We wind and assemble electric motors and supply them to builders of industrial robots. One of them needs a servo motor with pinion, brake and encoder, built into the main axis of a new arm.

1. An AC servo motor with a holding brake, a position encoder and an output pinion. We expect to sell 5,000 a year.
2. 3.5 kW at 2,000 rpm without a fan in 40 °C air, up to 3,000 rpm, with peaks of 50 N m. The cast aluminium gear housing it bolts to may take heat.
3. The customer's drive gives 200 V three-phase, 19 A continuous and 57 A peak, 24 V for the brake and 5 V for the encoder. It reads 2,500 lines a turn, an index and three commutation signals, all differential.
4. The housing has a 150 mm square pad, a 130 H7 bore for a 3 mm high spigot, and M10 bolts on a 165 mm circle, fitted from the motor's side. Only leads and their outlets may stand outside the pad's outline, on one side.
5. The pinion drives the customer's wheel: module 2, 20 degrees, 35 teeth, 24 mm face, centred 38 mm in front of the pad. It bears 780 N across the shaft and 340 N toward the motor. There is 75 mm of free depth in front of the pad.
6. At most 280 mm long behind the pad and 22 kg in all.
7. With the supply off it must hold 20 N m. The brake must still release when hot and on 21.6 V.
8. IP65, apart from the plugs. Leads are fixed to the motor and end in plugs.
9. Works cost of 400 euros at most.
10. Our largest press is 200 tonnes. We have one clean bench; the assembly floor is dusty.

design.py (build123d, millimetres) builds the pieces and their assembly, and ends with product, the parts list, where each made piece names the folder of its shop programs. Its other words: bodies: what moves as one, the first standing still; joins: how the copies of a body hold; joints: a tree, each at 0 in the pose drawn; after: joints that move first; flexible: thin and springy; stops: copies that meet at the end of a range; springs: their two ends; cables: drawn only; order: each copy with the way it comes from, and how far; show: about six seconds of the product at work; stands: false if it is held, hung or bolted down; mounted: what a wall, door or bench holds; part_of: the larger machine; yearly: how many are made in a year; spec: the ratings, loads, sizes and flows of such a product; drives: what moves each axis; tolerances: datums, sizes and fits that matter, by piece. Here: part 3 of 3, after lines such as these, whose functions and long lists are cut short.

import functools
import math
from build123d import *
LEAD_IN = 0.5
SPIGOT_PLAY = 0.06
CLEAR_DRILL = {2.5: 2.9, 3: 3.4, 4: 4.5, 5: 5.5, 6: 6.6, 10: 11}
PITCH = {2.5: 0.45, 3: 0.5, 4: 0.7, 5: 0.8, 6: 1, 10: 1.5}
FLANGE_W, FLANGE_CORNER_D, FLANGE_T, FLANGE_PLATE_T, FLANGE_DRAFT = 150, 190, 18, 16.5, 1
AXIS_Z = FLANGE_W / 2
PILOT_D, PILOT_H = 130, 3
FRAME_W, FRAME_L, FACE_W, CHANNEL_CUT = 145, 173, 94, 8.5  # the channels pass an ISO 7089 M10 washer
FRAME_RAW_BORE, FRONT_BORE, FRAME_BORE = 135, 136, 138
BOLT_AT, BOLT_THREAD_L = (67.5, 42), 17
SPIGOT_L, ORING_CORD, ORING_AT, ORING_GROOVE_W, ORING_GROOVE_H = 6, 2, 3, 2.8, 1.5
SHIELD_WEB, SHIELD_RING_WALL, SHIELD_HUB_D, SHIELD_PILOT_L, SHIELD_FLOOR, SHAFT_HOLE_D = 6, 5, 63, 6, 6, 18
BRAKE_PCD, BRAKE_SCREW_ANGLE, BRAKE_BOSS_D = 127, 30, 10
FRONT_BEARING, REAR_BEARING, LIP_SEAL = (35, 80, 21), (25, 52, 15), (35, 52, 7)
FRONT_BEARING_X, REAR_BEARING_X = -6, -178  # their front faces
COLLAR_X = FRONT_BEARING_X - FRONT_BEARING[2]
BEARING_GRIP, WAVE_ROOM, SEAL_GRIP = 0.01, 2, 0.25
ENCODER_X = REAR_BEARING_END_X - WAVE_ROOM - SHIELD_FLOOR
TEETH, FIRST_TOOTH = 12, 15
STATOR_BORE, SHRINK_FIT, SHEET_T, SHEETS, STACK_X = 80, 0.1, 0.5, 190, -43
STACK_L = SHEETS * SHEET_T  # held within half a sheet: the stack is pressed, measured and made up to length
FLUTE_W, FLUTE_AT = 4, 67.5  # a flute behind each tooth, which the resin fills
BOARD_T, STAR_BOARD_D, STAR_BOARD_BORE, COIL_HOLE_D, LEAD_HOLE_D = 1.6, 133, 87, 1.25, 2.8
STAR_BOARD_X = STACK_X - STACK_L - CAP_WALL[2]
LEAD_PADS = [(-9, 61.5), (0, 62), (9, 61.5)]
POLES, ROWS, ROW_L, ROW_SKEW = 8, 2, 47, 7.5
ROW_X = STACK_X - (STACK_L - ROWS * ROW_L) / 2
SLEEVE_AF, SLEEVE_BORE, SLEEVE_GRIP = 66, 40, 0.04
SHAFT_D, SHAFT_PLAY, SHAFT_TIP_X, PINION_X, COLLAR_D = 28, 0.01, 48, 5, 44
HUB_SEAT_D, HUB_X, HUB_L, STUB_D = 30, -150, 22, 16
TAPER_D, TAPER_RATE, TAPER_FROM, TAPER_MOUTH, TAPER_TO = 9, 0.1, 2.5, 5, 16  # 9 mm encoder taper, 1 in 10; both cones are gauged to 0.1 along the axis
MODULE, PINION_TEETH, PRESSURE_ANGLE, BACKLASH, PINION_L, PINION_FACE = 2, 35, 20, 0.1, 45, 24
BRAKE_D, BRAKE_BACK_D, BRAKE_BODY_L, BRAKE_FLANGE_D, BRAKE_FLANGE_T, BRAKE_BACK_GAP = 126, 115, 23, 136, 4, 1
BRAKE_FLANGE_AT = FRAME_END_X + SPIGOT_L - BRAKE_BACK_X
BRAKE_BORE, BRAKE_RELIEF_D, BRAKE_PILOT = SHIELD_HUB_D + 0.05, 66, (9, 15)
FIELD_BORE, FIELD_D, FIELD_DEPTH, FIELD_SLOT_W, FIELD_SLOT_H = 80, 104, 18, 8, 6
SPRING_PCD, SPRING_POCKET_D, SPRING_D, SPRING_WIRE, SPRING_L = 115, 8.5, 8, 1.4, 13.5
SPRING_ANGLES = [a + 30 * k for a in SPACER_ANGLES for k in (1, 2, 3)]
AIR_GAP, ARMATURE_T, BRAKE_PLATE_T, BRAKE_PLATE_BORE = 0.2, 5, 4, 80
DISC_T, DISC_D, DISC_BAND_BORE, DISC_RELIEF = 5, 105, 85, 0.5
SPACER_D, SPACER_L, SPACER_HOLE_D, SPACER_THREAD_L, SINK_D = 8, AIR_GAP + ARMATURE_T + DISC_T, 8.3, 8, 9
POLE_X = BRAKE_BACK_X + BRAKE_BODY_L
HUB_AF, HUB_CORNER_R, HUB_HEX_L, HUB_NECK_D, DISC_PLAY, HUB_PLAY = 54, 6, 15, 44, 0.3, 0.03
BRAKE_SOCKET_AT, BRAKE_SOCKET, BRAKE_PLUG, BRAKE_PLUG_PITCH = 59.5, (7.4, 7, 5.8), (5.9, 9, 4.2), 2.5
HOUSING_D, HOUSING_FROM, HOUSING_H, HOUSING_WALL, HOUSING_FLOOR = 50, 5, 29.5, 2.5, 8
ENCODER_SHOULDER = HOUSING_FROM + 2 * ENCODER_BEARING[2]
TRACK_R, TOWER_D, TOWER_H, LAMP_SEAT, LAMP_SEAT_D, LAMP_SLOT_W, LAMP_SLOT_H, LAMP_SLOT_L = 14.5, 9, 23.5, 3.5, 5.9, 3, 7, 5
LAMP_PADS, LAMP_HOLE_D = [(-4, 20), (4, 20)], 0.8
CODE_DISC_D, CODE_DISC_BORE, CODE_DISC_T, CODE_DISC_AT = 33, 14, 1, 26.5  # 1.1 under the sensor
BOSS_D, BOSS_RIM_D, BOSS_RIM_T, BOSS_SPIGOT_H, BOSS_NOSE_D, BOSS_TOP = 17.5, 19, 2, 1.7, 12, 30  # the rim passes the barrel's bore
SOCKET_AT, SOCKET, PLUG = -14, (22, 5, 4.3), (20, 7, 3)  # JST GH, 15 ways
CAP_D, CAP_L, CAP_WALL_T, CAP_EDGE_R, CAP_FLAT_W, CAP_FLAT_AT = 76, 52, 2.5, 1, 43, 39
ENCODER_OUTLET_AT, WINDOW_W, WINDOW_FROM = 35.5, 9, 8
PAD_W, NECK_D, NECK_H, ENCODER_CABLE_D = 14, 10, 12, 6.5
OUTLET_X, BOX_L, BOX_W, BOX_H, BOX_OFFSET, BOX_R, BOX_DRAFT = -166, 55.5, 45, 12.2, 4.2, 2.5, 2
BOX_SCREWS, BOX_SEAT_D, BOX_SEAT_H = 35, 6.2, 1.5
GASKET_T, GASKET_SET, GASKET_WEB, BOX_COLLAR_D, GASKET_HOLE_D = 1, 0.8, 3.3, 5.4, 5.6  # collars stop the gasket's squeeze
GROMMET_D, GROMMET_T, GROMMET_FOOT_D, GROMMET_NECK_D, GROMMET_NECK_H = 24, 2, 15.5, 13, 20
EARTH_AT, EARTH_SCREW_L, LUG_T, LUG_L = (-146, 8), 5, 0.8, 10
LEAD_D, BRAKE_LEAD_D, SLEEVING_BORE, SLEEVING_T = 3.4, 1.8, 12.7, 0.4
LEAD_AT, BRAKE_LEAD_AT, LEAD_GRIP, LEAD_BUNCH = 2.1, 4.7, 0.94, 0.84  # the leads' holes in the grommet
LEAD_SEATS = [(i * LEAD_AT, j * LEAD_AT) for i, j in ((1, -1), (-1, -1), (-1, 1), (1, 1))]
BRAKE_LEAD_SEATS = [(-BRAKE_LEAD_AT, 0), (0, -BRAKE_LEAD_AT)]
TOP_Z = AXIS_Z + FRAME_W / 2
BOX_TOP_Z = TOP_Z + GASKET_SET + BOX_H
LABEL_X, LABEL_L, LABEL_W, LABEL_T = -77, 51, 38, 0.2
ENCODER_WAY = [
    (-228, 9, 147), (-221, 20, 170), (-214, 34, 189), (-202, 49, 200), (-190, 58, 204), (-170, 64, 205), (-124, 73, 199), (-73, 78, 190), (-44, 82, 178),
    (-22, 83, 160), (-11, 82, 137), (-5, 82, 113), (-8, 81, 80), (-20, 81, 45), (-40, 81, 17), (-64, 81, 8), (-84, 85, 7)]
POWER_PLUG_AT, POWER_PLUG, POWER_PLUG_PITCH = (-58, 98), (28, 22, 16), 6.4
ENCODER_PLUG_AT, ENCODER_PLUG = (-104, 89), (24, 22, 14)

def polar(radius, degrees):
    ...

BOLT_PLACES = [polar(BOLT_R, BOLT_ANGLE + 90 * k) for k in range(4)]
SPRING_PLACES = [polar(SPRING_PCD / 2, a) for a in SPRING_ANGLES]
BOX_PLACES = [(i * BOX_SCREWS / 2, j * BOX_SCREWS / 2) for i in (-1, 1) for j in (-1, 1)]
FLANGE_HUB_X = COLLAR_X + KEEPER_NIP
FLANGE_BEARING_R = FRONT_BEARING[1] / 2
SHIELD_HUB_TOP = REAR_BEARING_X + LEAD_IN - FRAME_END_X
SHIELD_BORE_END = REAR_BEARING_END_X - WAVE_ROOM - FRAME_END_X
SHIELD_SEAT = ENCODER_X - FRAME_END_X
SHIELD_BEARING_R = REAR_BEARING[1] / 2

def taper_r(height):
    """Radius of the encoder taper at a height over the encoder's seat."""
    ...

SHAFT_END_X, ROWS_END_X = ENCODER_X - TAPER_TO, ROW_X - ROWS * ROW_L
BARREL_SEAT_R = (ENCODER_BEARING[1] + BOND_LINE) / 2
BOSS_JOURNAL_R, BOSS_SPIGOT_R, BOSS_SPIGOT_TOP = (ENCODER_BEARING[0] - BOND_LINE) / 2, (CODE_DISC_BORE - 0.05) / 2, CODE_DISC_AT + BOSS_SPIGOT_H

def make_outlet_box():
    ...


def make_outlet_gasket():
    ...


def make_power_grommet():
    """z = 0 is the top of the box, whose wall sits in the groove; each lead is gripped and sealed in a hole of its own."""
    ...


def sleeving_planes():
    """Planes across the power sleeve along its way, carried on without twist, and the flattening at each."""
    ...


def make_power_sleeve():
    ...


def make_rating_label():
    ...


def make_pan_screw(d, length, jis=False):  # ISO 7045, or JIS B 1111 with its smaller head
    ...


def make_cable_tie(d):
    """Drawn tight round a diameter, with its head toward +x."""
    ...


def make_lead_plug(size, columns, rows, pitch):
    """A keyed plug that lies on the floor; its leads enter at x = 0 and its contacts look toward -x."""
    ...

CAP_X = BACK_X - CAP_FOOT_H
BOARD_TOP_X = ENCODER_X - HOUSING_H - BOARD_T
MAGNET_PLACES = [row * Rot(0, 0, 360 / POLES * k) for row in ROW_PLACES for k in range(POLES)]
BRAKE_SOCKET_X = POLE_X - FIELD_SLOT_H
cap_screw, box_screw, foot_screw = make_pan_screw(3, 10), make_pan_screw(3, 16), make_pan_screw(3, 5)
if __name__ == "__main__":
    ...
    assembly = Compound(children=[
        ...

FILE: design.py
        Pos(*EARTH_AT, TOP_Z + LUG_T) * make_pan_screw(4, EARTH_SCREW_L),  # Earth screw-1
        Pos(OUTLET_X, 0, TOP_Z) * make_outlet_gasket(),  # Outlet gasket-1
        Pos(OUTLET_X, 0, TOP_Z + GASKET_SET) * make_outlet_box(),  # Outlet box-1
        *[Pos(OUTLET_X + x, y, BOX_TOP_Z - BOX_SEAT_H) * box_screw for x, y in BOX_PLACES],  # Box screw, thread lock
        Pos(OUTLET_X, 0, BOX_TOP_Z) * make_power_grommet(),  # Power grommet-1
        make_power_sleeve(),  # Power sleeve-1
        Pos(OUTLET_X, 0, BOX_TOP_Z + GROMMET_NECK_H - 2) * Rot(0, 0, -65) * make_cable_tie(SLEEVING_BORE + 2 * SLEEVING_T),  # Sleeve tie-1
        Pos(*POWER_PLUG_AT) * make_lead_plug(POWER_PLUG, 3, 2, POWER_PLUG_PITCH),  # Power plug-1
        Pos(*ENCODER_PLUG_AT) * make_lead_plug(ENCODER_PLUG, 5, 3, 4.2),  # Encoder plug-1
        Pos(LABEL_X, 0, TOP_Z) * make_rating_label(),  # Rating label-1
    ])


# ---------------------------------------------------------------- the product

def copies(name, count, first=1):
    return [f"{name}-{k}" for k in range(first, first + count)]


def made(folder, material, finish, **more):
    return {"folder": folder, "material": material, "finish": finish, **more}


def thread(d, start, end, male=False):
    return {"male": male, "d": d, "pitch": PITCH[d], "from": list(start), "to": list(end)}


def fits(seat, *rounds, faces=(), ra=1.6):
    """Tolerances of a piece that seats on a face and has round fits (diameter, z, band), the first of them its axis, and faces (radius, z, plus or minus)."""
    features = [{"at": [*polar(d / 2, 60), z], "size": band, "ra": ra} for d, z, band in rounds]
    features += [{"at": [r, 0, z], "place": place} for r, z, place in faces]
    return {"general": "ISO 2768-mK", "datums": [seat, features[0]["at"]], "features": features}


def thickness(radius, size):
    """Tolerances of a piece whose thickness sets the brake's air gap."""
    return {"general": "ISO 2768-mK", "datums": [[radius, 0, 0]], "features": [{"at": [radius, 0, size], "place": 0.02}]}


def put(names, way, travel):
    return {"put": [names] if isinstance(names, str) else names, "from": way, "travel": travel}


def in_place(name, how):
    return {"put": [name], "in_place": how}


def fixed(point, way=None):
    """A point of a cable's way."""
    return ["stator", [round(c, 2) for c in point]] + ([[round(c, 3) for c in way]] if way else [])


def power_lead(d, colour, start, seat, pin):
    """A lead from its terminal through its seat in the grommet, and bunched with the others in the sleeve, to its pin of the plug."""
    bore = [fixed((OUTLET_X + seat[0], seat[1], BOX_TOP_Z + 1), (0, 0, 1))]
    sleeved = [fixed(plane.from_local_coords(Vector(seat) * (LEAD_BUNCH if k > 1 else 1)), plane.z_dir) for k, (plane, _) in enumerate(sleeving_planes()[1:])]
    end = (POWER_PLUG_AT[0], POWER_PLUG_AT[1] + pin[0] * POWER_PLUG_PITCH, POWER_PLUG[2] / 2 + pin[1] * POWER_PLUG_PITCH)
    return {"d": d, "finish": colour + " plastic", "through": [*start, *bore, *sleeved, fixed(end, (-1, 0, 0))]}


def from_pad(k):
    u, v = LEAD_PADS[k]
    return [fixed((STAR_BOARD_X - BOARD_T, -u, AXIS_Z + v), (-1, 0, 0))]


def from_brake(side):
    return [fixed((BRAKE_SOCKET_X + BRAKE_SOCKET[2] / 2, side * BRAKE_PLUG_PITCH / 2, AXIS_Z + BRAKE_SOCKET_AT + 1 - BRAKE_SOCKET[1] / 2 + BRAKE_PLUG[1]), (0, 0, 1))]


def brake_coil_end(side):
    x, y = BRAKE_SOCKET_X + BRAKE_SOCKET[2] / 2, side * BRAKE_PLUG_PITCH / 2
    return {"d": 0.5, "finish": "copper", "through": [fixed((x, y, AXIS_Z + r), (0, 0, 1)) for r in (FIELD_D / 2 - 0.2, BRAKE_SOCKET_AT - BRAKE_SOCKET[1] / 2)]}


def lamp_wire(side, colour):
    base, pad = ENCODER_X - TOWER_H + LAMP_SEAT, LAMP_PADS[side > 0]
    return {"d": 0.8, "finish": colour + " plastic", "through": [
        fixed((base, -0.6 * side, AXIS_Z + TRACK_R), (1, 0, 0)), fixed((base + 2.8, -0.6 * side, AXIS_Z + TRACK_R + 3), (0, 0, 1)),
        fixed((base, -1.2 * side, AXIS_Z + pad[1] + 0.5), (-1, -0.3 * side, 0)), fixed((ENCODER_X - HOUSING_H, -pad[0], AXIS_Z + pad[1]), (-1, 0, 0))]}


FRONT, REAR, ABOVE = [1, 0, 0], [-1, 0, 0], [0, 0, 1]
LAMINATIONS = copies("Stator lamination", SHEETS)
LINERS, COILS, WEDGES = copies("Slot liner", TEETH), copies("Stator coil", TEETH), copies("Slot wedge", TEETH)
ENCODER_INNERS, ENCODER_OUTERS = copies("Encoder bearing inner ring", 2), copies("Encoder bearing outer ring", 2)
FRONT_CAPS, REAR_CAPS = copies("Tooth cap", TEETH), copies("Tooth cap", TEETH, TEETH + 1)
SLEEVES, MAGNETS, SPRINGS = copies("Rotor sleeve", ROWS), copies("Rotor magnet", ROWS * POLES), copies("Brake spring", len(SPRING_ANGLES))
PUTTIES, INSERTS = copies("Balancing putty", ROWS), copies("Cap insert", 2)
BLACK, ZINC = "#1b1c20 paint", "zinc steel"
FRONT_BEARING_NAME, REAR_BEARING_NAME = "ball bearing 6307-2RS, 35 x 80 x 21", "ball bearing 6205-2RS, 25 x 52 x 15"
ENCODER_BEARING_NAME = "ball bearing 6802-2Z, 15 x 24 x 5, matched in pairs for a light preload"
OUTLET = CAP_X - ENCODER_OUTLET_AT
ENCODER_RUN = [(OUTLET, 0, AXIS_Z + CAP_FLAT_AT + NECK_H), *ENCODER_WAY, (*ENCODER_PLUG_AT, ENCODER_PLUG[2] / 2)]

product = {
    "name": "AC servo motor 3.5 kW with holding brake, encoder and pinion",
    "yearly": 5000,
    "part_of": "robot axis",
    "stands": False,
    "mounted": ["Front flange-1"],
    "pieces": {
        "Frame": made("frame", "aluminium 6063-T6", BLACK, threads=[
            *[thread(6, (x, y, z), (x, y, z + way * BOLT_THREAD_L)) for x, y in BOLT_PLACES for z, way in ((0, -1), (-FRAME_L, 1))]]),
        "Front flange": made("front_flange", "aluminium A380", BLACK),
        "Rear shield": made("rear_shield", "aluminium A380", BLACK),
        "Front bearing bush": made("front_bearing_bush", "mild steel S235", "steel"),
        "Rear bearing bush": made("rear_bearing_bush", "mild steel S235", "steel"),
        "Bearing keeper": made("bearing_keeper", "mild steel S235", ZINC),
        "Stator lamination": made("stator_lamination", "electrical steel M400-50A", "steel"),
        "Slot liner": made("slot_liner", "PET", "#efe9d5 plastic", flexible=True),
        "Slot wedge": made("slot_wedge", "PBT-GF30 V0", "#d9d2b8 plastic"),
        "Tooth cap": made("tooth_cap", "PBT-GF30 V0", "#d9d2b8 plastic"),
        "Connection board": made("connection_board", "FR4", "green plastic"),
        "Shaft": made("shaft", "steel C45", "steel"),
        "Rotor sleeve": made("rotor_sleeve", "sintered steel", "steel"),
        "Pinion": made("pinion", "case-hardening steel 16MnCr5", "steel"),
        "End washer": made("end_washer", "steel C45", "blackened steel"),
        "Brake body": made("brake_body", "mild steel S235", ZINC),
        "Brake armature": made("brake_armature", "mild steel S235", ZINC),
        "Brake plate": made("brake_plate", "mild steel S235", ZINC),
        "Brake spacer": made("brake_spacer", "stainless steel 303", "stainless steel"),
        "Brake spring": made("brake_spring", "spring steel", "steel"),
        "Brake hub": made("brake_hub", "sintered steel", "steel"),
        "Friction disc": made("friction_disc", "bakelite", "#5a4632 plastic"),  # a filled phenolic friction compound with a static friction of 0.35 at least
        "Encoder housing": made("encoder_housing", "aluminium A380", "aluminium"),
        "Encoder coupling": made("encoder_coupling", "stainless spring steel 301", "stainless steel", flexible=True),
        "Encoder hub": made("encoder_hub", "brass C360", "brass"),
        "Encoder board": made("encoder_board", "FR4", "green plastic"),
        "Encoder cap": made("encoder_cap", "PBT-GF30", "#58585c plastic"),
        "Cap gasket": made("cap_gasket", "foam", "black rubber"),  # closed-cell EPDM
        "Encoder outlet plate": made("encoder_outlet_plate", "steel DC01", "blackened steel"),  # zinc plated with a black passivation
        "Encoder grommet": made("encoder_grommet", "rubber NBR", "black rubber"),
        "Outlet box": made("outlet_box", "aluminium A380", BLACK),
        "Outlet gasket": made("outlet_gasket", "rubber NBR", "black rubber"),
        "Power grommet": made("power_grommet", "rubber NBR", "black rubber"),
        "Rating label": made("rating_label", "PET", "#d4d7da plastic"),
        "Stator coil": {"bought": "enamelled copper winding wire 0.95 mm class F, 74 turns", "material": "copper", "finish": "copper", "grams": 117},
        "Stator potting": {"bought": "two-part filled epoxy potting resin, class F", "material": "epoxy", "finish": "#3a342e plastic", "grams": 400},
        "Rotor magnet": {"bought": "NdFeB magnet N38SH, crowned, 25 x 47 x 6", "material": "steel", "finish": "nickel", "grams": 43},
        # The band is flexible only while it is wound, and hard once cured
        "Rotor band": {"bought": "aramid roving in epoxy, 0.25 thick", "material": "aramid", "finish": "#c9a93b plastic", "flexible": True, "grams": 8},
        "Balancing putty": {"bought": "two-part epoxy balancing putty, class F", "material": "epoxy", "finish": "#3f66a8 plastic", "grams": 1.9},
        "Brake coil": {"bought": "self-bonding copper winding wire 0.475 mm, 700 turns, 24 V 1.2 A, for a 24 N m brake", "material": "copper", "finish": "copper", "grams": 320},
        "Brake socket": {"bought": "keyed socket with solder tails, 2 ways, 2.5 mm pitch, 3 A, 150 C", "material": "PA6", "finish": "#eee8d8 plastic", "grams": 0.3},
        "Brake plug": {"bought": "keyed latching plug, 2 ways, 2.5 mm pitch, 3 A, 150 C", "material": "PA6", "finish": "#eee8d8 plastic", "grams": 0.3},
        "Front bearing inner ring": {"bought": FRONT_BEARING_NAME, "material": "steel", "finish": "steel", "grams": 120},
        "Front bearing outer ring": {"bought": FRONT_BEARING_NAME, "material": "steel", "finish": "steel", "grams": 340},
        "Rear bearing inner ring": {"bought": REAR_BEARING_NAME, "material": "steel", "finish": "steel", "grams": 40},
        "Rear bearing outer ring": {"bought": REAR_BEARING_NAME, "material": "steel", "finish": "steel", "grams": 90},
        "Encoder bearing inner ring": {"bought": ENCODER_BEARING_NAME, "material": "steel", "finish": "steel", "grams": 2.5},
        "Encoder bearing outer ring": {"bought": ENCODER_BEARING_NAME, "material": "steel", "finish": "steel", "grams": 5},
        "Wave washer": {"bought": "bearing wave washer 51 x 43 x 0.5, free height 3.5, 200 N", "material": "spring steel", "finish": "blackened steel", "flexible": True, "grams": 2},
        "Bearing snap ring": {"bought": "DIN 471 circlip 35 x 1.5", "material": "spring steel", "finish": "blackened steel", "flexible": True, "grams": 4},
        "Hub snap ring": {"bought": "DIN 471 circlip 30 x 1.5", "material": "spring steel", "finish": "blackened steel", "flexible": True, "grams": 3},
        "Lip seal": {"bought": "shaft seal DIN 3760 A 35 x 52 x 7 NBR", "material": "rubber NBR", "finish": "black rubber", "grams": 12},
        "Flange O-ring": {"bought": "ORING 133x2", "material": "rubber NBR"},
        "Shield O-ring": {"bought": "ORING 135x2", "material": "rubber NBR"},
        "Pinion key": {"bought": "parallel key DIN 6885 A 8 x 7 x 32", "material": "steel", "finish": "steel", "grams": 13},
        "Rotor key": {"bought": "parallel key DIN 6885 A 8 x 7 x 100", "material": "steel", "finish": "steel", "grams": 43},
        "Hub key": {"bought": "parallel key DIN 6885 A 8 x 7 x 18", "material": "steel", "finish": "steel", "grams": 7},
        "Flange bolt, thread lock": {"bought": "ISO4762 M6x25", "finish": "blackened steel"},
        "Shield bolt, thread lock": {"bought": "ISO4762 M6x25", "finish": "blackened steel"},
        "Spring washer": {"bought": "spring washer DIN 7980 M6, captive on its bolt", "material": "spring steel", "finish": "blackened steel", "grams": 0.5},
        "Keeper screw, thread lock": {"bought": "ISO10642 M4x10"},
        "End bolt, thread lock": {"bought": "ISO4762 M10x25", "finish": "blackened steel"},
        "Brake screw, thread lock": {"bought": "ISO4762 M5x16", "finish": "blackened steel"},
        "Brake plate screw, thread lock": {"bought": "ISO10642 M4x20"},
        "Coupling screw, thread lock": {"bought": "ISO7045 M2.5x6"},
        "Phasing screw, thread lock": {"bought": "ISO7045 M3x5"},
        "Hub screw, thread lock": {"bought": "ISO7045 M4x16"},
        "Board screw": {"bought": "ISO7045 M2.5x6"},
        "Cap screw, thread lock": {"bought": "ISO7045 M3x10", "finish": "blackened steel"},
        "Box screw, thread lock": {"bought": "ISO7045 M3x16", "finish": "blackened steel"},
        "Cap insert": {"bought": "INSERT M4x4"},
        "Outlet plate screw": {
            "bought": "pan head screw JIS B 1111 M4 x 5", "material": "steel", "finish": "blackened steel", "grams": 1.1, "threads": [thread(4, (0, 0, 0), (0, 0, -5), male=True)]},
        "Earth screw": {"bought": "ISO7045 M4x5"},
        "Earth lug": {"bought": "crimp ring terminal M4 for 3.5 mm2, toothed", "material": "copper", "finish": "tin", "grams": 0.8},
        "Encoder code disc": {"bought": "glass code disc 33 x 14 x 1, 2500 lines, index and 8-pole commutation tracks", "material": "glass", "finish": "clear", "grams": 1.75},
        "Encoder lamp": {"bought": "infrared LED 850 nm with collimating lens, TO-46, 20 mA", "material": "steel", "finish": "nickel", "grams": 0.3},
        "Board socket": {"bought": "JST GH header SM15B-GHS-TB, 15 ways", "material": "PA6", "finish": "#eee8d8 plastic", "grams": 0.5},
        "Board plug": {"bought": "JST GH plug GHR-15V-S, 15 ways, with shrink boot", "material": "PA6", "finish": "#eee8d8 plastic", "grams": 1},
        "Power sleeve": {"bought": "soft PVC sleeving 12.7 x 0.4", "material": "TPE", "finish": "#17191c plastic", "grams": 8},
        "Sleeve tie": {"bought": "cable tie 100 x 2.5", "material": "PA6", "finish": "#efead2 plastic", "flexible": True, "grams": 0.2},
        "Encoder cable tie": {"bought": "cable tie 80 x 2.5", "material": "PA6", "finish": "#efead2 plastic", "flexible": True, "grams": 0.2},
        "Power plug": {"bought": "keyed power plug, 6 ways, 600 V 25 A, 60 A for 3 s", "material": "PA6", "finish": "white plastic", "grams": 12},
        "Encoder plug": {"bought": "keyed signal plug, 15 ways, 4.2 mm pitch", "material": "PA6", "finish": "white plastic", "grams": 8},
    },

    "bodies": {
        "stator": ["Frame-1"],
        "rotor": [  # the friction disc also floats along its hub by half the air gap
            "Shaft-1", "Rotor key-1", *SLEEVES, *MAGNETS, "Rotor band-1", *PUTTIES, "Front bearing inner ring-1", "Bearing snap ring-1", "Rear bearing inner ring-1",
            "Pinion key-1", "Pinion-1", "End washer-1", "End bolt, thread lock-1", "Hub key-1", "Brake hub-1", "Hub snap ring-1", "Friction disc-1",
            "Encoder hub-1", *ENCODER_INNERS, "Encoder code disc-1", "Hub screw, thread lock-1"],
        "armature": ["Brake armature-1"],
    },
    "joins": [
        ["Front flange-1", "Front bearing bush-1", "overmould"],
        ["Rear shield-1", "Rear bearing bush-1", "overmould"],
        # The stack is shrunk in, with the frame at 180 C, and the resin holds it however hot the frame runs
        *[[sheet, "Frame-1", "press"] for sheet in LAMINATIONS],
        *[[a, b, "glue"] for a, b in zip(LAMINATIONS, LAMINATIONS[1:])],  # bonding varnish
        *[["Stator potting-1", other, "glue"] for other in ("Frame-1", LAMINATIONS[0], LAMINATIONS[-1])],
        *[[coil, "Connection board-1", "solder"] for coil in COILS],
        *[[cap, LAMINATIONS[0], "glue"] for cap in FRONT_CAPS], *[[cap, LAMINATIONS[-1], "glue"] for cap in REAR_CAPS],
        *[[liner, LAMINATIONS[0], "glue"] for liner in LINERS],
        *[[wedge, liner, "glue"] for wedge, liner in zip(WEDGES, LINERS)],
        *[[sleeve, "Shaft-1", "press"] for sleeve in SLEEVES],  # slid on at 220 C
        *[[magnet, SLEEVES[k // POLES], "glue"] for k, magnet in enumerate(MAGNETS)],
        *[["Rotor band-1", magnet, "glue"] for magnet in MAGNETS],
        *[[putty, sleeve, "glue"] for putty, sleeve in zip(PUTTIES, SLEEVES)],
        ["Front bearing inner ring-1", "Shaft-1", "press"],
        ["Rear bearing inner ring-1", "Shaft-1", "press"],
        ["Bearing snap ring-1", "Shaft-1", "snap"],
        ["Hub snap ring-1", "Shaft-1", "snap"],
        ["Lip seal-1", "Front flange-1", "press"],
        ["Brake coil-1", "Brake body-1", "glue"],
        ["Brake socket-1", "Brake body-1", "glue"],
        ["Brake plug-1", "Brake socket-1", "snap"],
        # The matched pair has no play to give to a press fit: all four rings slide on, and are bonded with a retaining compound for 150 C
        *[[ring, "Encoder hub-1", "glue"] for ring in ENCODER_INNERS],
        *[[ring, "Encoder housing-1", "glue"] for ring in ENCODER_OUTERS],
        ["Encoder code disc-1", "Encoder hub-1", "glue"],
        ["Encoder lamp-1", "Encoder housing-1", "glue"],
        ["Board socket-1", "Encoder board-1", "solder"],
        ["Board plug-1", "Board socket-1", "snap"],
        *[[insert, "Encoder cap-1", "press"] for insert in INSERTS],  # knurled, and melted in
        ["Power grommet-1", "Outlet box-1", "snap"],
        ["Power sleeve-1", "Power grommet-1", "press"],  # stretched over the neck
        ["Sleeve tie-1", "Power sleeve-1", "tie"],
        ["Encoder cable tie-1", "Encoder grommet-1", "tie"],
        ["Rating label-1", "Frame-1", "glue"],
    ],
    "joints": [
        {"name": "shaft", "type": "hinge", "on": "stator", "moves": "rotor", "at": [0, 0, AXIS_Z], "axis": FRONT, "after": {"brake": AIR_GAP}},
        # The springs apply the brake, and its coil draws the armature back
        {"name": "brake", "type": "slide", "on": "stator", "moves": "armature", "at": [POLE_X, 0, AXIS_Z], "axis": REAR, "range": [0, AIR_GAP]},
    ],
    "stops": [
        {"joint": "brake", "at": 0, "between": ["Brake armature-1", "Friction disc-1"]},
        {"joint": "brake", "at": AIR_GAP, "between": ["Brake armature-1", "Brake body-1"]},
    ],
    "springs": [
        {"copy": name, "from": ["stator", [POLE_X + AIR_GAP - SPRING_L, u, AXIS_Z + v]], "to": ["armature", [POLE_X + AIR_GAP, u, AXIS_Z + v]]}
        for name, (u, v) in zip(SPRINGS, SPRING_PLACES)],
    "drives": [{"joint": "shaft", "by": ["Stator coil-1", "Rotor magnet-1"], "rated": 16.7, "peak": 50, "speed": 3000 * 6, "brake": True}],
    # Supply, all from the drive in its cabinet, which also holds the stop circuit (it cuts the phases and the brake's 24 V):
    #   200 V three-phase, 19 A rated, 57 A peak: power plug 1 to 3, leads of 3.5 mm2 (U red, V white, W black), connection board, four coils a phase in star
    #   earth: power plug 4, green and yellow lead of 3.5 mm2, toothed lug on a seat of the frame that is masked from paint
    #   24 V, 1.2 A, from the drive's brake relay and varistor: power plug 5 and 6, two yellow leads of 0.75 mm2, brake plug and socket, brake coil
    #   5 V, 0.25 A: encoder plug, shielded cable of 14 cores, board socket; the board feeds the lamp by two wires (anode red, cathode black) and sends A, B, Z, U, V, W as RS-422 pairs
    "cables": [
        power_lead(LEAD_D, "red", from_pad(0), LEAD_SEATS[2], (1, 0.5)),
        power_lead(LEAD_D, "white", from_pad(1), LEAD_SEATS[1], (0, 0.5)),
        power_lead(LEAD_D, "black", from_pad(2), LEAD_SEATS[0], (-1, 0.5)),
        power_lead(LEAD_D, "#8fb534", [fixed((EARTH_AT[0] - LUG_L + 2, EARTH_AT[1], TOP_Z + 2.7), REAR)], LEAD_SEATS[3], (1, -0.5)),
        power_lead(BRAKE_LEAD_D, "yellow", from_brake(1), BRAKE_LEAD_SEATS[0], (0, -0.5)),
        power_lead(BRAKE_LEAD_D, "yellow", from_brake(-1), BRAKE_LEAD_SEATS[1], (-1, -0.5)),
        {"d": ENCODER_CABLE_D, "finish": "#2c2c30 rubber", "through": [
            fixed((BOARD_TOP_X - ENCODER_CABLE_D / 2 - 1, 0, AXIS_Z + SOCKET_AT + 1 - SOCKET[1] / 2 + 2 * PLUG[1]), ABOVE),
            fixed((OUTLET, 0, AXIS_Z + CAP_FLAT_AT - 4), ABOVE), fixed(ENCODER_RUN[0], ABOVE),
            *[fixed(p, (Vector(b) - Vector(a)).normalized()) for a, p, b in zip(ENCODER_RUN, ENCODER_RUN[1:], ENCODER_RUN[2:])],
            fixed(ENCODER_RUN[-1], REAR)]},
        lamp_wire(1, "red"),
        lamp_wire(-1, "black"),
        brake_coil_end(-1),
        brake_coil_end(1),
    ],
    "order": [
        put("Frame-1", ABOVE, 10),
        {"group": "wound stator", "steps": [
            *[put(sheet, REAR, 5) for sheet in LAMINATIONS],
            put(LINERS, REAR, STACK_L + 10), put(FRONT_CAPS, FRONT, 10), put(REAR_CAPS, REAR, 10),
            *[in_place(coil, "wound") for coil in COILS],
            put(WEDGES, REAR, STACK_L + 30), put("Connection board-1", REAR, 10)]},
        put("@wound stator", REAR, FRAME_L),
        in_place("Stator potting-1", "poured"),  # the mandrel seats on the frame's ends, so the resin's faces don't move with the stack's length
        {"group": "rotor and flange", "steps": [
            {"put": ["Shaft-1"]}, put("Rotor key-1", ABOVE, 10),
            *[put(sleeve, REAR, 190) for sleeve in SLEEVES],
            *[put(magnet, list(place.y_axis.direction), 10) for magnet, place in zip(MAGNETS, MAGNET_PLACES)],
            in_place("Rotor band-1", "wound"), put(PUTTIES[0], FRONT, 10), put(PUTTIES[1], REAR, 10),
            put("Hub key-1", ABOVE, 10), put("Brake hub-1", REAR, 80), put("Hub snap ring-1", REAR, 60),
            put(["Rear bearing inner ring-1", "Rear bearing outer ring-1"], REAR, 50),
            put("Bearing keeper-1", FRONT, 85),
            put(["Front bearing inner ring-1", "Front bearing outer ring-1"], FRONT, 80), put("Bearing snap ring-1", FRONT, 60),
            {"group": "flange", "steps": [{"put": ["Front bearing bush-1"]}, put("Front flange-1", FRONT, 30), put("Flange O-ring-1", REAR, 10)]},
            put("@flange", FRONT, 85), put(copies("Keeper screw, thread lock", 4), REAR, 12)]},
        put("@rotor and flange", FRONT, 230),
        put(copies("Flange bolt, thread lock", 4), FRONT, 30),
        {"group": "shield and brake", "steps": [
            {"put": ["Rear bearing bush-1"]}, put("Rear shield-1", REAR, 30), put("Shield O-ring-1", FRONT, 20), put("Wave washer-1", FRONT, 25),
            {"group": "brake", "steps": [
                {"put": ["Brake body-1"]}, put("Brake coil-1", FRONT, 20), put("Brake socket-1", FRONT, 10),
                put(SPRINGS, FRONT, 20), put(copies("Brake spacer", 3), FRONT, 10),
                # A mandrel in the body's pilot centres the disc while the plate is screwed down
                put("Brake armature-1", FRONT, 15), put("Friction disc-1", FRONT, 10), put("Brake plate-1", FRONT, 10),
                put(copies("Brake plate screw, thread lock", 3), FRONT, 25)]},
            put("@brake", FRONT, 25), put(copies("Brake screw, thread lock", 3), FRONT, 40)]},
        # The hub's nose enters the disc, and the shaft is turned until the hexagon slips in and the shield seats by hand; only then do the bolts go in
        put("@shield and brake", REAR, 70),
        *[step for bolt, washer in zip(copies("Shield bolt, thread lock", 4), copies("Spring washer", 4)) for step in (
            {"group": f"bolt with {washer}", "steps": [{"put": [bolt]}, put(washer, FRONT, 30)]}, put(f"@bolt with {washer}", REAR, 30))],
        put("Brake plug-1", ABOVE, 20), put("Earth lug-1", ABOVE, 10), put("Earth screw-1", ABOVE, 10), put("Outlet gasket-1", ABOVE, 10),
        {"group": "outlet", "steps": [{"put": ["Outlet box-1"]}, put("Power grommet-1", ABOVE, 10)]},
        put("@outlet", ABOVE, 20), put(copies("Box screw, thread lock", 4), ABOVE, 20),
        in_place("Power sleeve-1", "threaded"), in_place("Sleeve tie-1", "tied"), put("Power plug-1", REAR, 20),
        {"group": "encoder", "steps": [  # built and tested on the bench
            {"put": ["Encoder housing-1"]}, put("Encoder lamp-1", REAR, 15),
            # Both bearings slide onto the bare hub, and a weight holds the inner rings against each other and the shoulder while their bond cures
            {"group": "spindle", "steps": [{"put": ["Encoder hub-1"]}, *[put([inner, outer], FRONT, 15) for inner, outer in zip(ENCODER_INNERS, ENCODER_OUTERS)]]},
            put("@spindle", FRONT, 30),  # it slides in up to the shoulder, and its outer rings are bonded
            put("Encoder code disc-1", REAR, 5),  # centred on its tracks while the spindle turns, then bonded
            {"group": "board", "steps": [{"put": ["Encoder board-1"]}, put("Board socket-1", REAR, 5)]},
            put("@board", REAR, 10), put(copies("Board screw", 3), REAR, 10),
            put("Encoder coupling-1", FRONT, 10), put(copies("Coupling screw, thread lock", 2), FRONT, 10)]},
        # Phasing: with the brake released, direct current in two phases holds the rotor. The encoder is powered, its hub is turned on the taper
        # to the edge of U, and the hub screw is tightened; then the housing is trimmed in its slots against the back voltage, and clamped.
        put("@encoder", REAR, 25), put("Hub screw, thread lock-1", REAR, 30), put(copies("Phasing screw, thread lock", 2), REAR, 40),
        put("Board plug-1", ABOVE, 10),
        {"group": "cap", "steps": [{"put": ["Encoder cap-1"]}, put(INSERTS, ABOVE, 10)]},
        put("Cap gasket-1", REAR, 45), put("@cap", REAR, 45), put(copies("Cap screw, thread lock", 4), REAR, 55),
        put("Encoder grommet-1", ABOVE, 10), put("Encoder outlet plate-1", ABOVE, 15), put(copies("Outlet plate screw", 2), ABOVE, 10),
        in_place("Encoder cable tie-1", "tied"), put("Encoder plug-1", REAR, 20),
        put("Lip seal-1", FRONT, 55), put("Pinion key-1", ABOVE, 10), put("Pinion-1", FRONT, 50), put("End washer-1", FRONT, 10), put("End bolt, thread lock-1", FRONT, 30),
        put("Rating label-1", ABOVE, 10),
    ],
    "show": [
        {"move": {"brake": AIR_GAP}, "seconds": 0.5},
        {"move": {"shaft": 720}, "seconds": 2.5},
        {"move": {"shaft": 630}, "seconds": 0.8},
        {"move": {"shaft": 0}, "seconds": 2},
        {"move": {"brake": 0}, "seconds": 0.5},
    ],
    "tolerances": {
        # The faces between the front bearing and the rear shield keep the wave washer's room between 1.8 and 2.5, and the keeper's nip over 0.04
        "Frame": fits(
            [FRONT_BORE / 2 + 3, 0, 0], (FRONT_BORE, -SPIGOT_L, "H7"), (FRAME_BORE, SPIGOT_L - FRAME_L, [-0.04, 0]),
            faces=[(FRAME_BORE / 2 + 2, -FRAME_L, 0.05), ((FRONT_BORE + FRAME_BORE) / 4, STACK_X + FLANGE_T, 0.1)]),
        "Stator lamination": fits([FLUTE_AT, 0, 0], (FRAME_BORE + SHRINK_FIT, SHEET_T / 2, [-0.03, 0.13]), ra=6.3),  # as punched: 0.07 to 0.27 tight in the frame
        "Front flange": fits(
            [FRONT_BORE / 2 + 2, 0, -FLANGE_T], (FRONT_BORE - SPIGOT_PLAY, -FLANGE_T - 1, "h7"), (PILOT_D, 1, "h7"), (LIP_SEAL[1], 0, "H8"),
            faces=[(FLANGE_BEARING_R - 2, FRONT_BEARING_X, 0.02), (FLANGE_BEARING_R + 3, FLANGE_HUB_X, 0.02)]),
        "Rear shield": fits(
            [FRAME_BORE / 2 + 2, 0, 0], (FRAME_BORE - SPIGOT_PLAY, 1, "h7"), (SHIELD_HUB_D, SHIELD_HUB_TOP - 3, "h7"),
            faces=[(SHAFT_HOLE_D, SHIELD_BORE_END, 0.05), (SHAFT_HOLE_D, SHIELD_SEAT, 0.05), (FRAME_BORE / 2 - 2, SPIGOT_L, 0.05)]),
        "Front bearing bush": fits([FLANGE_BEARING_R + 1, 0, 0], (FRONT_BEARING[1], SPIGOT_L, "H6")),
        "Rear bearing bush": fits([SHIELD_BEARING_R + 1, 0, 0], (REAR_BEARING[1], SPIGOT_L, "H6")),
        "Shaft": fits(
            [0, COLLAR_D / 2 - 2, COLLAR_X], (FRONT_BEARING[0] + BEARING_GRIP, FRONT_BEARING_X - SPIGOT_L, "js5"), (REAR_BEARING[0] + BEARING_GRIP, REAR_BEARING_X - SPIGOT_L, "js5"),
            (SHAFT_D - SHAFT_PLAY, PINION_X + 2, "js6"), (SLEEVE_BORE + SLEEVE_GRIP, ROW_X - ROW_L, "js6"), (HUB_SEAT_D - HUB_PLAY, HUB_X - 2, "js6"),
            faces=[(REAR_BEARING[0] / 2 + 1, REAR_BEARING_X, 0.05), (taper_r(TAPER_TO) - 1, SHAFT_END_X, 0.05)]),
        "Rotor sleeve": fits([SLEEVE_BORE / 2 + 5, 0, 0], (SLEEVE_BORE, ROW_L / 2, "H6")),
        "Pinion": fits([SHAFT_D / 2 + 5, 0, 0], (SHAFT_D, PINION_L / 2, "H7")),
        "Brake hub": fits([HUB_SEAT_D / 2 + 3, 0, HUB_L], (HUB_SEAT_D, HUB_L / 2, "H7")),
        "Brake body": fits([BRAKE_PCD / 2, 0, BRAKE_FLANGE_AT], (BRAKE_BORE, BRAKE_PILOT[1] - 2, "H8"), faces=[(FIELD_BORE / 2 - 2, BRAKE_BODY_L, 0.1)]),
        # Two lengths inside the encoder set the sensor's gap
        "Encoder housing": fits([HOUSING_D / 2 - 1, 0, HOUSING_H], (2 * BARREL_SEAT_R, ENCODER_SHOULDER - 2, "js7"), faces=[(BARREL_SEAT_R - 0.5, ENCODER_SHOULDER, 0.05)]),
        "Encoder hub": fits(
            [BOSS_D / 2 - 0.5, 0, ENCODER_SHOULDER], (2 * BOSS_JOURNAL_R, ENCODER_SHOULDER - 2, "h6"), (2 * BOSS_SPIGOT_R, CODE_DISC_AT + LEAD_IN, "h7"),
            faces=[(BOSS_RIM_D / 2 - 1, CODE_DISC_AT, 0.05)]),
        "Brake spacer": thickness((CLEAR_DRILL[4] + SPACER_D) / 4, SPACER_L),
        "Brake armature": thickness(DISC_D / 2 - 5, ARMATURE_T),
        "Friction disc": thickness(DISC_D / 2 - 5, DISC_T),
    },
    "spec": {
        "grams": 20000,
        "volts": 200, "watts": 3500, "ip": 65, "rpm": 3000,  # watts at the shaft, and IP65 but for the two plugs
        "mates": [["Front flange-1", "PCD 165"]],
        "loads": [
            {"on": "Pinion-1", "newtons": 780, "way": [0, 0, -1], "at": [PINION_X + PINION_L - PINION_FACE / 2, 0, AXIS_Z]},
            {"on": "Pinion-1", "newtons": 340, "way": REAR},
            {"joint": "shaft", "newton_metres": 50}],
    },
}
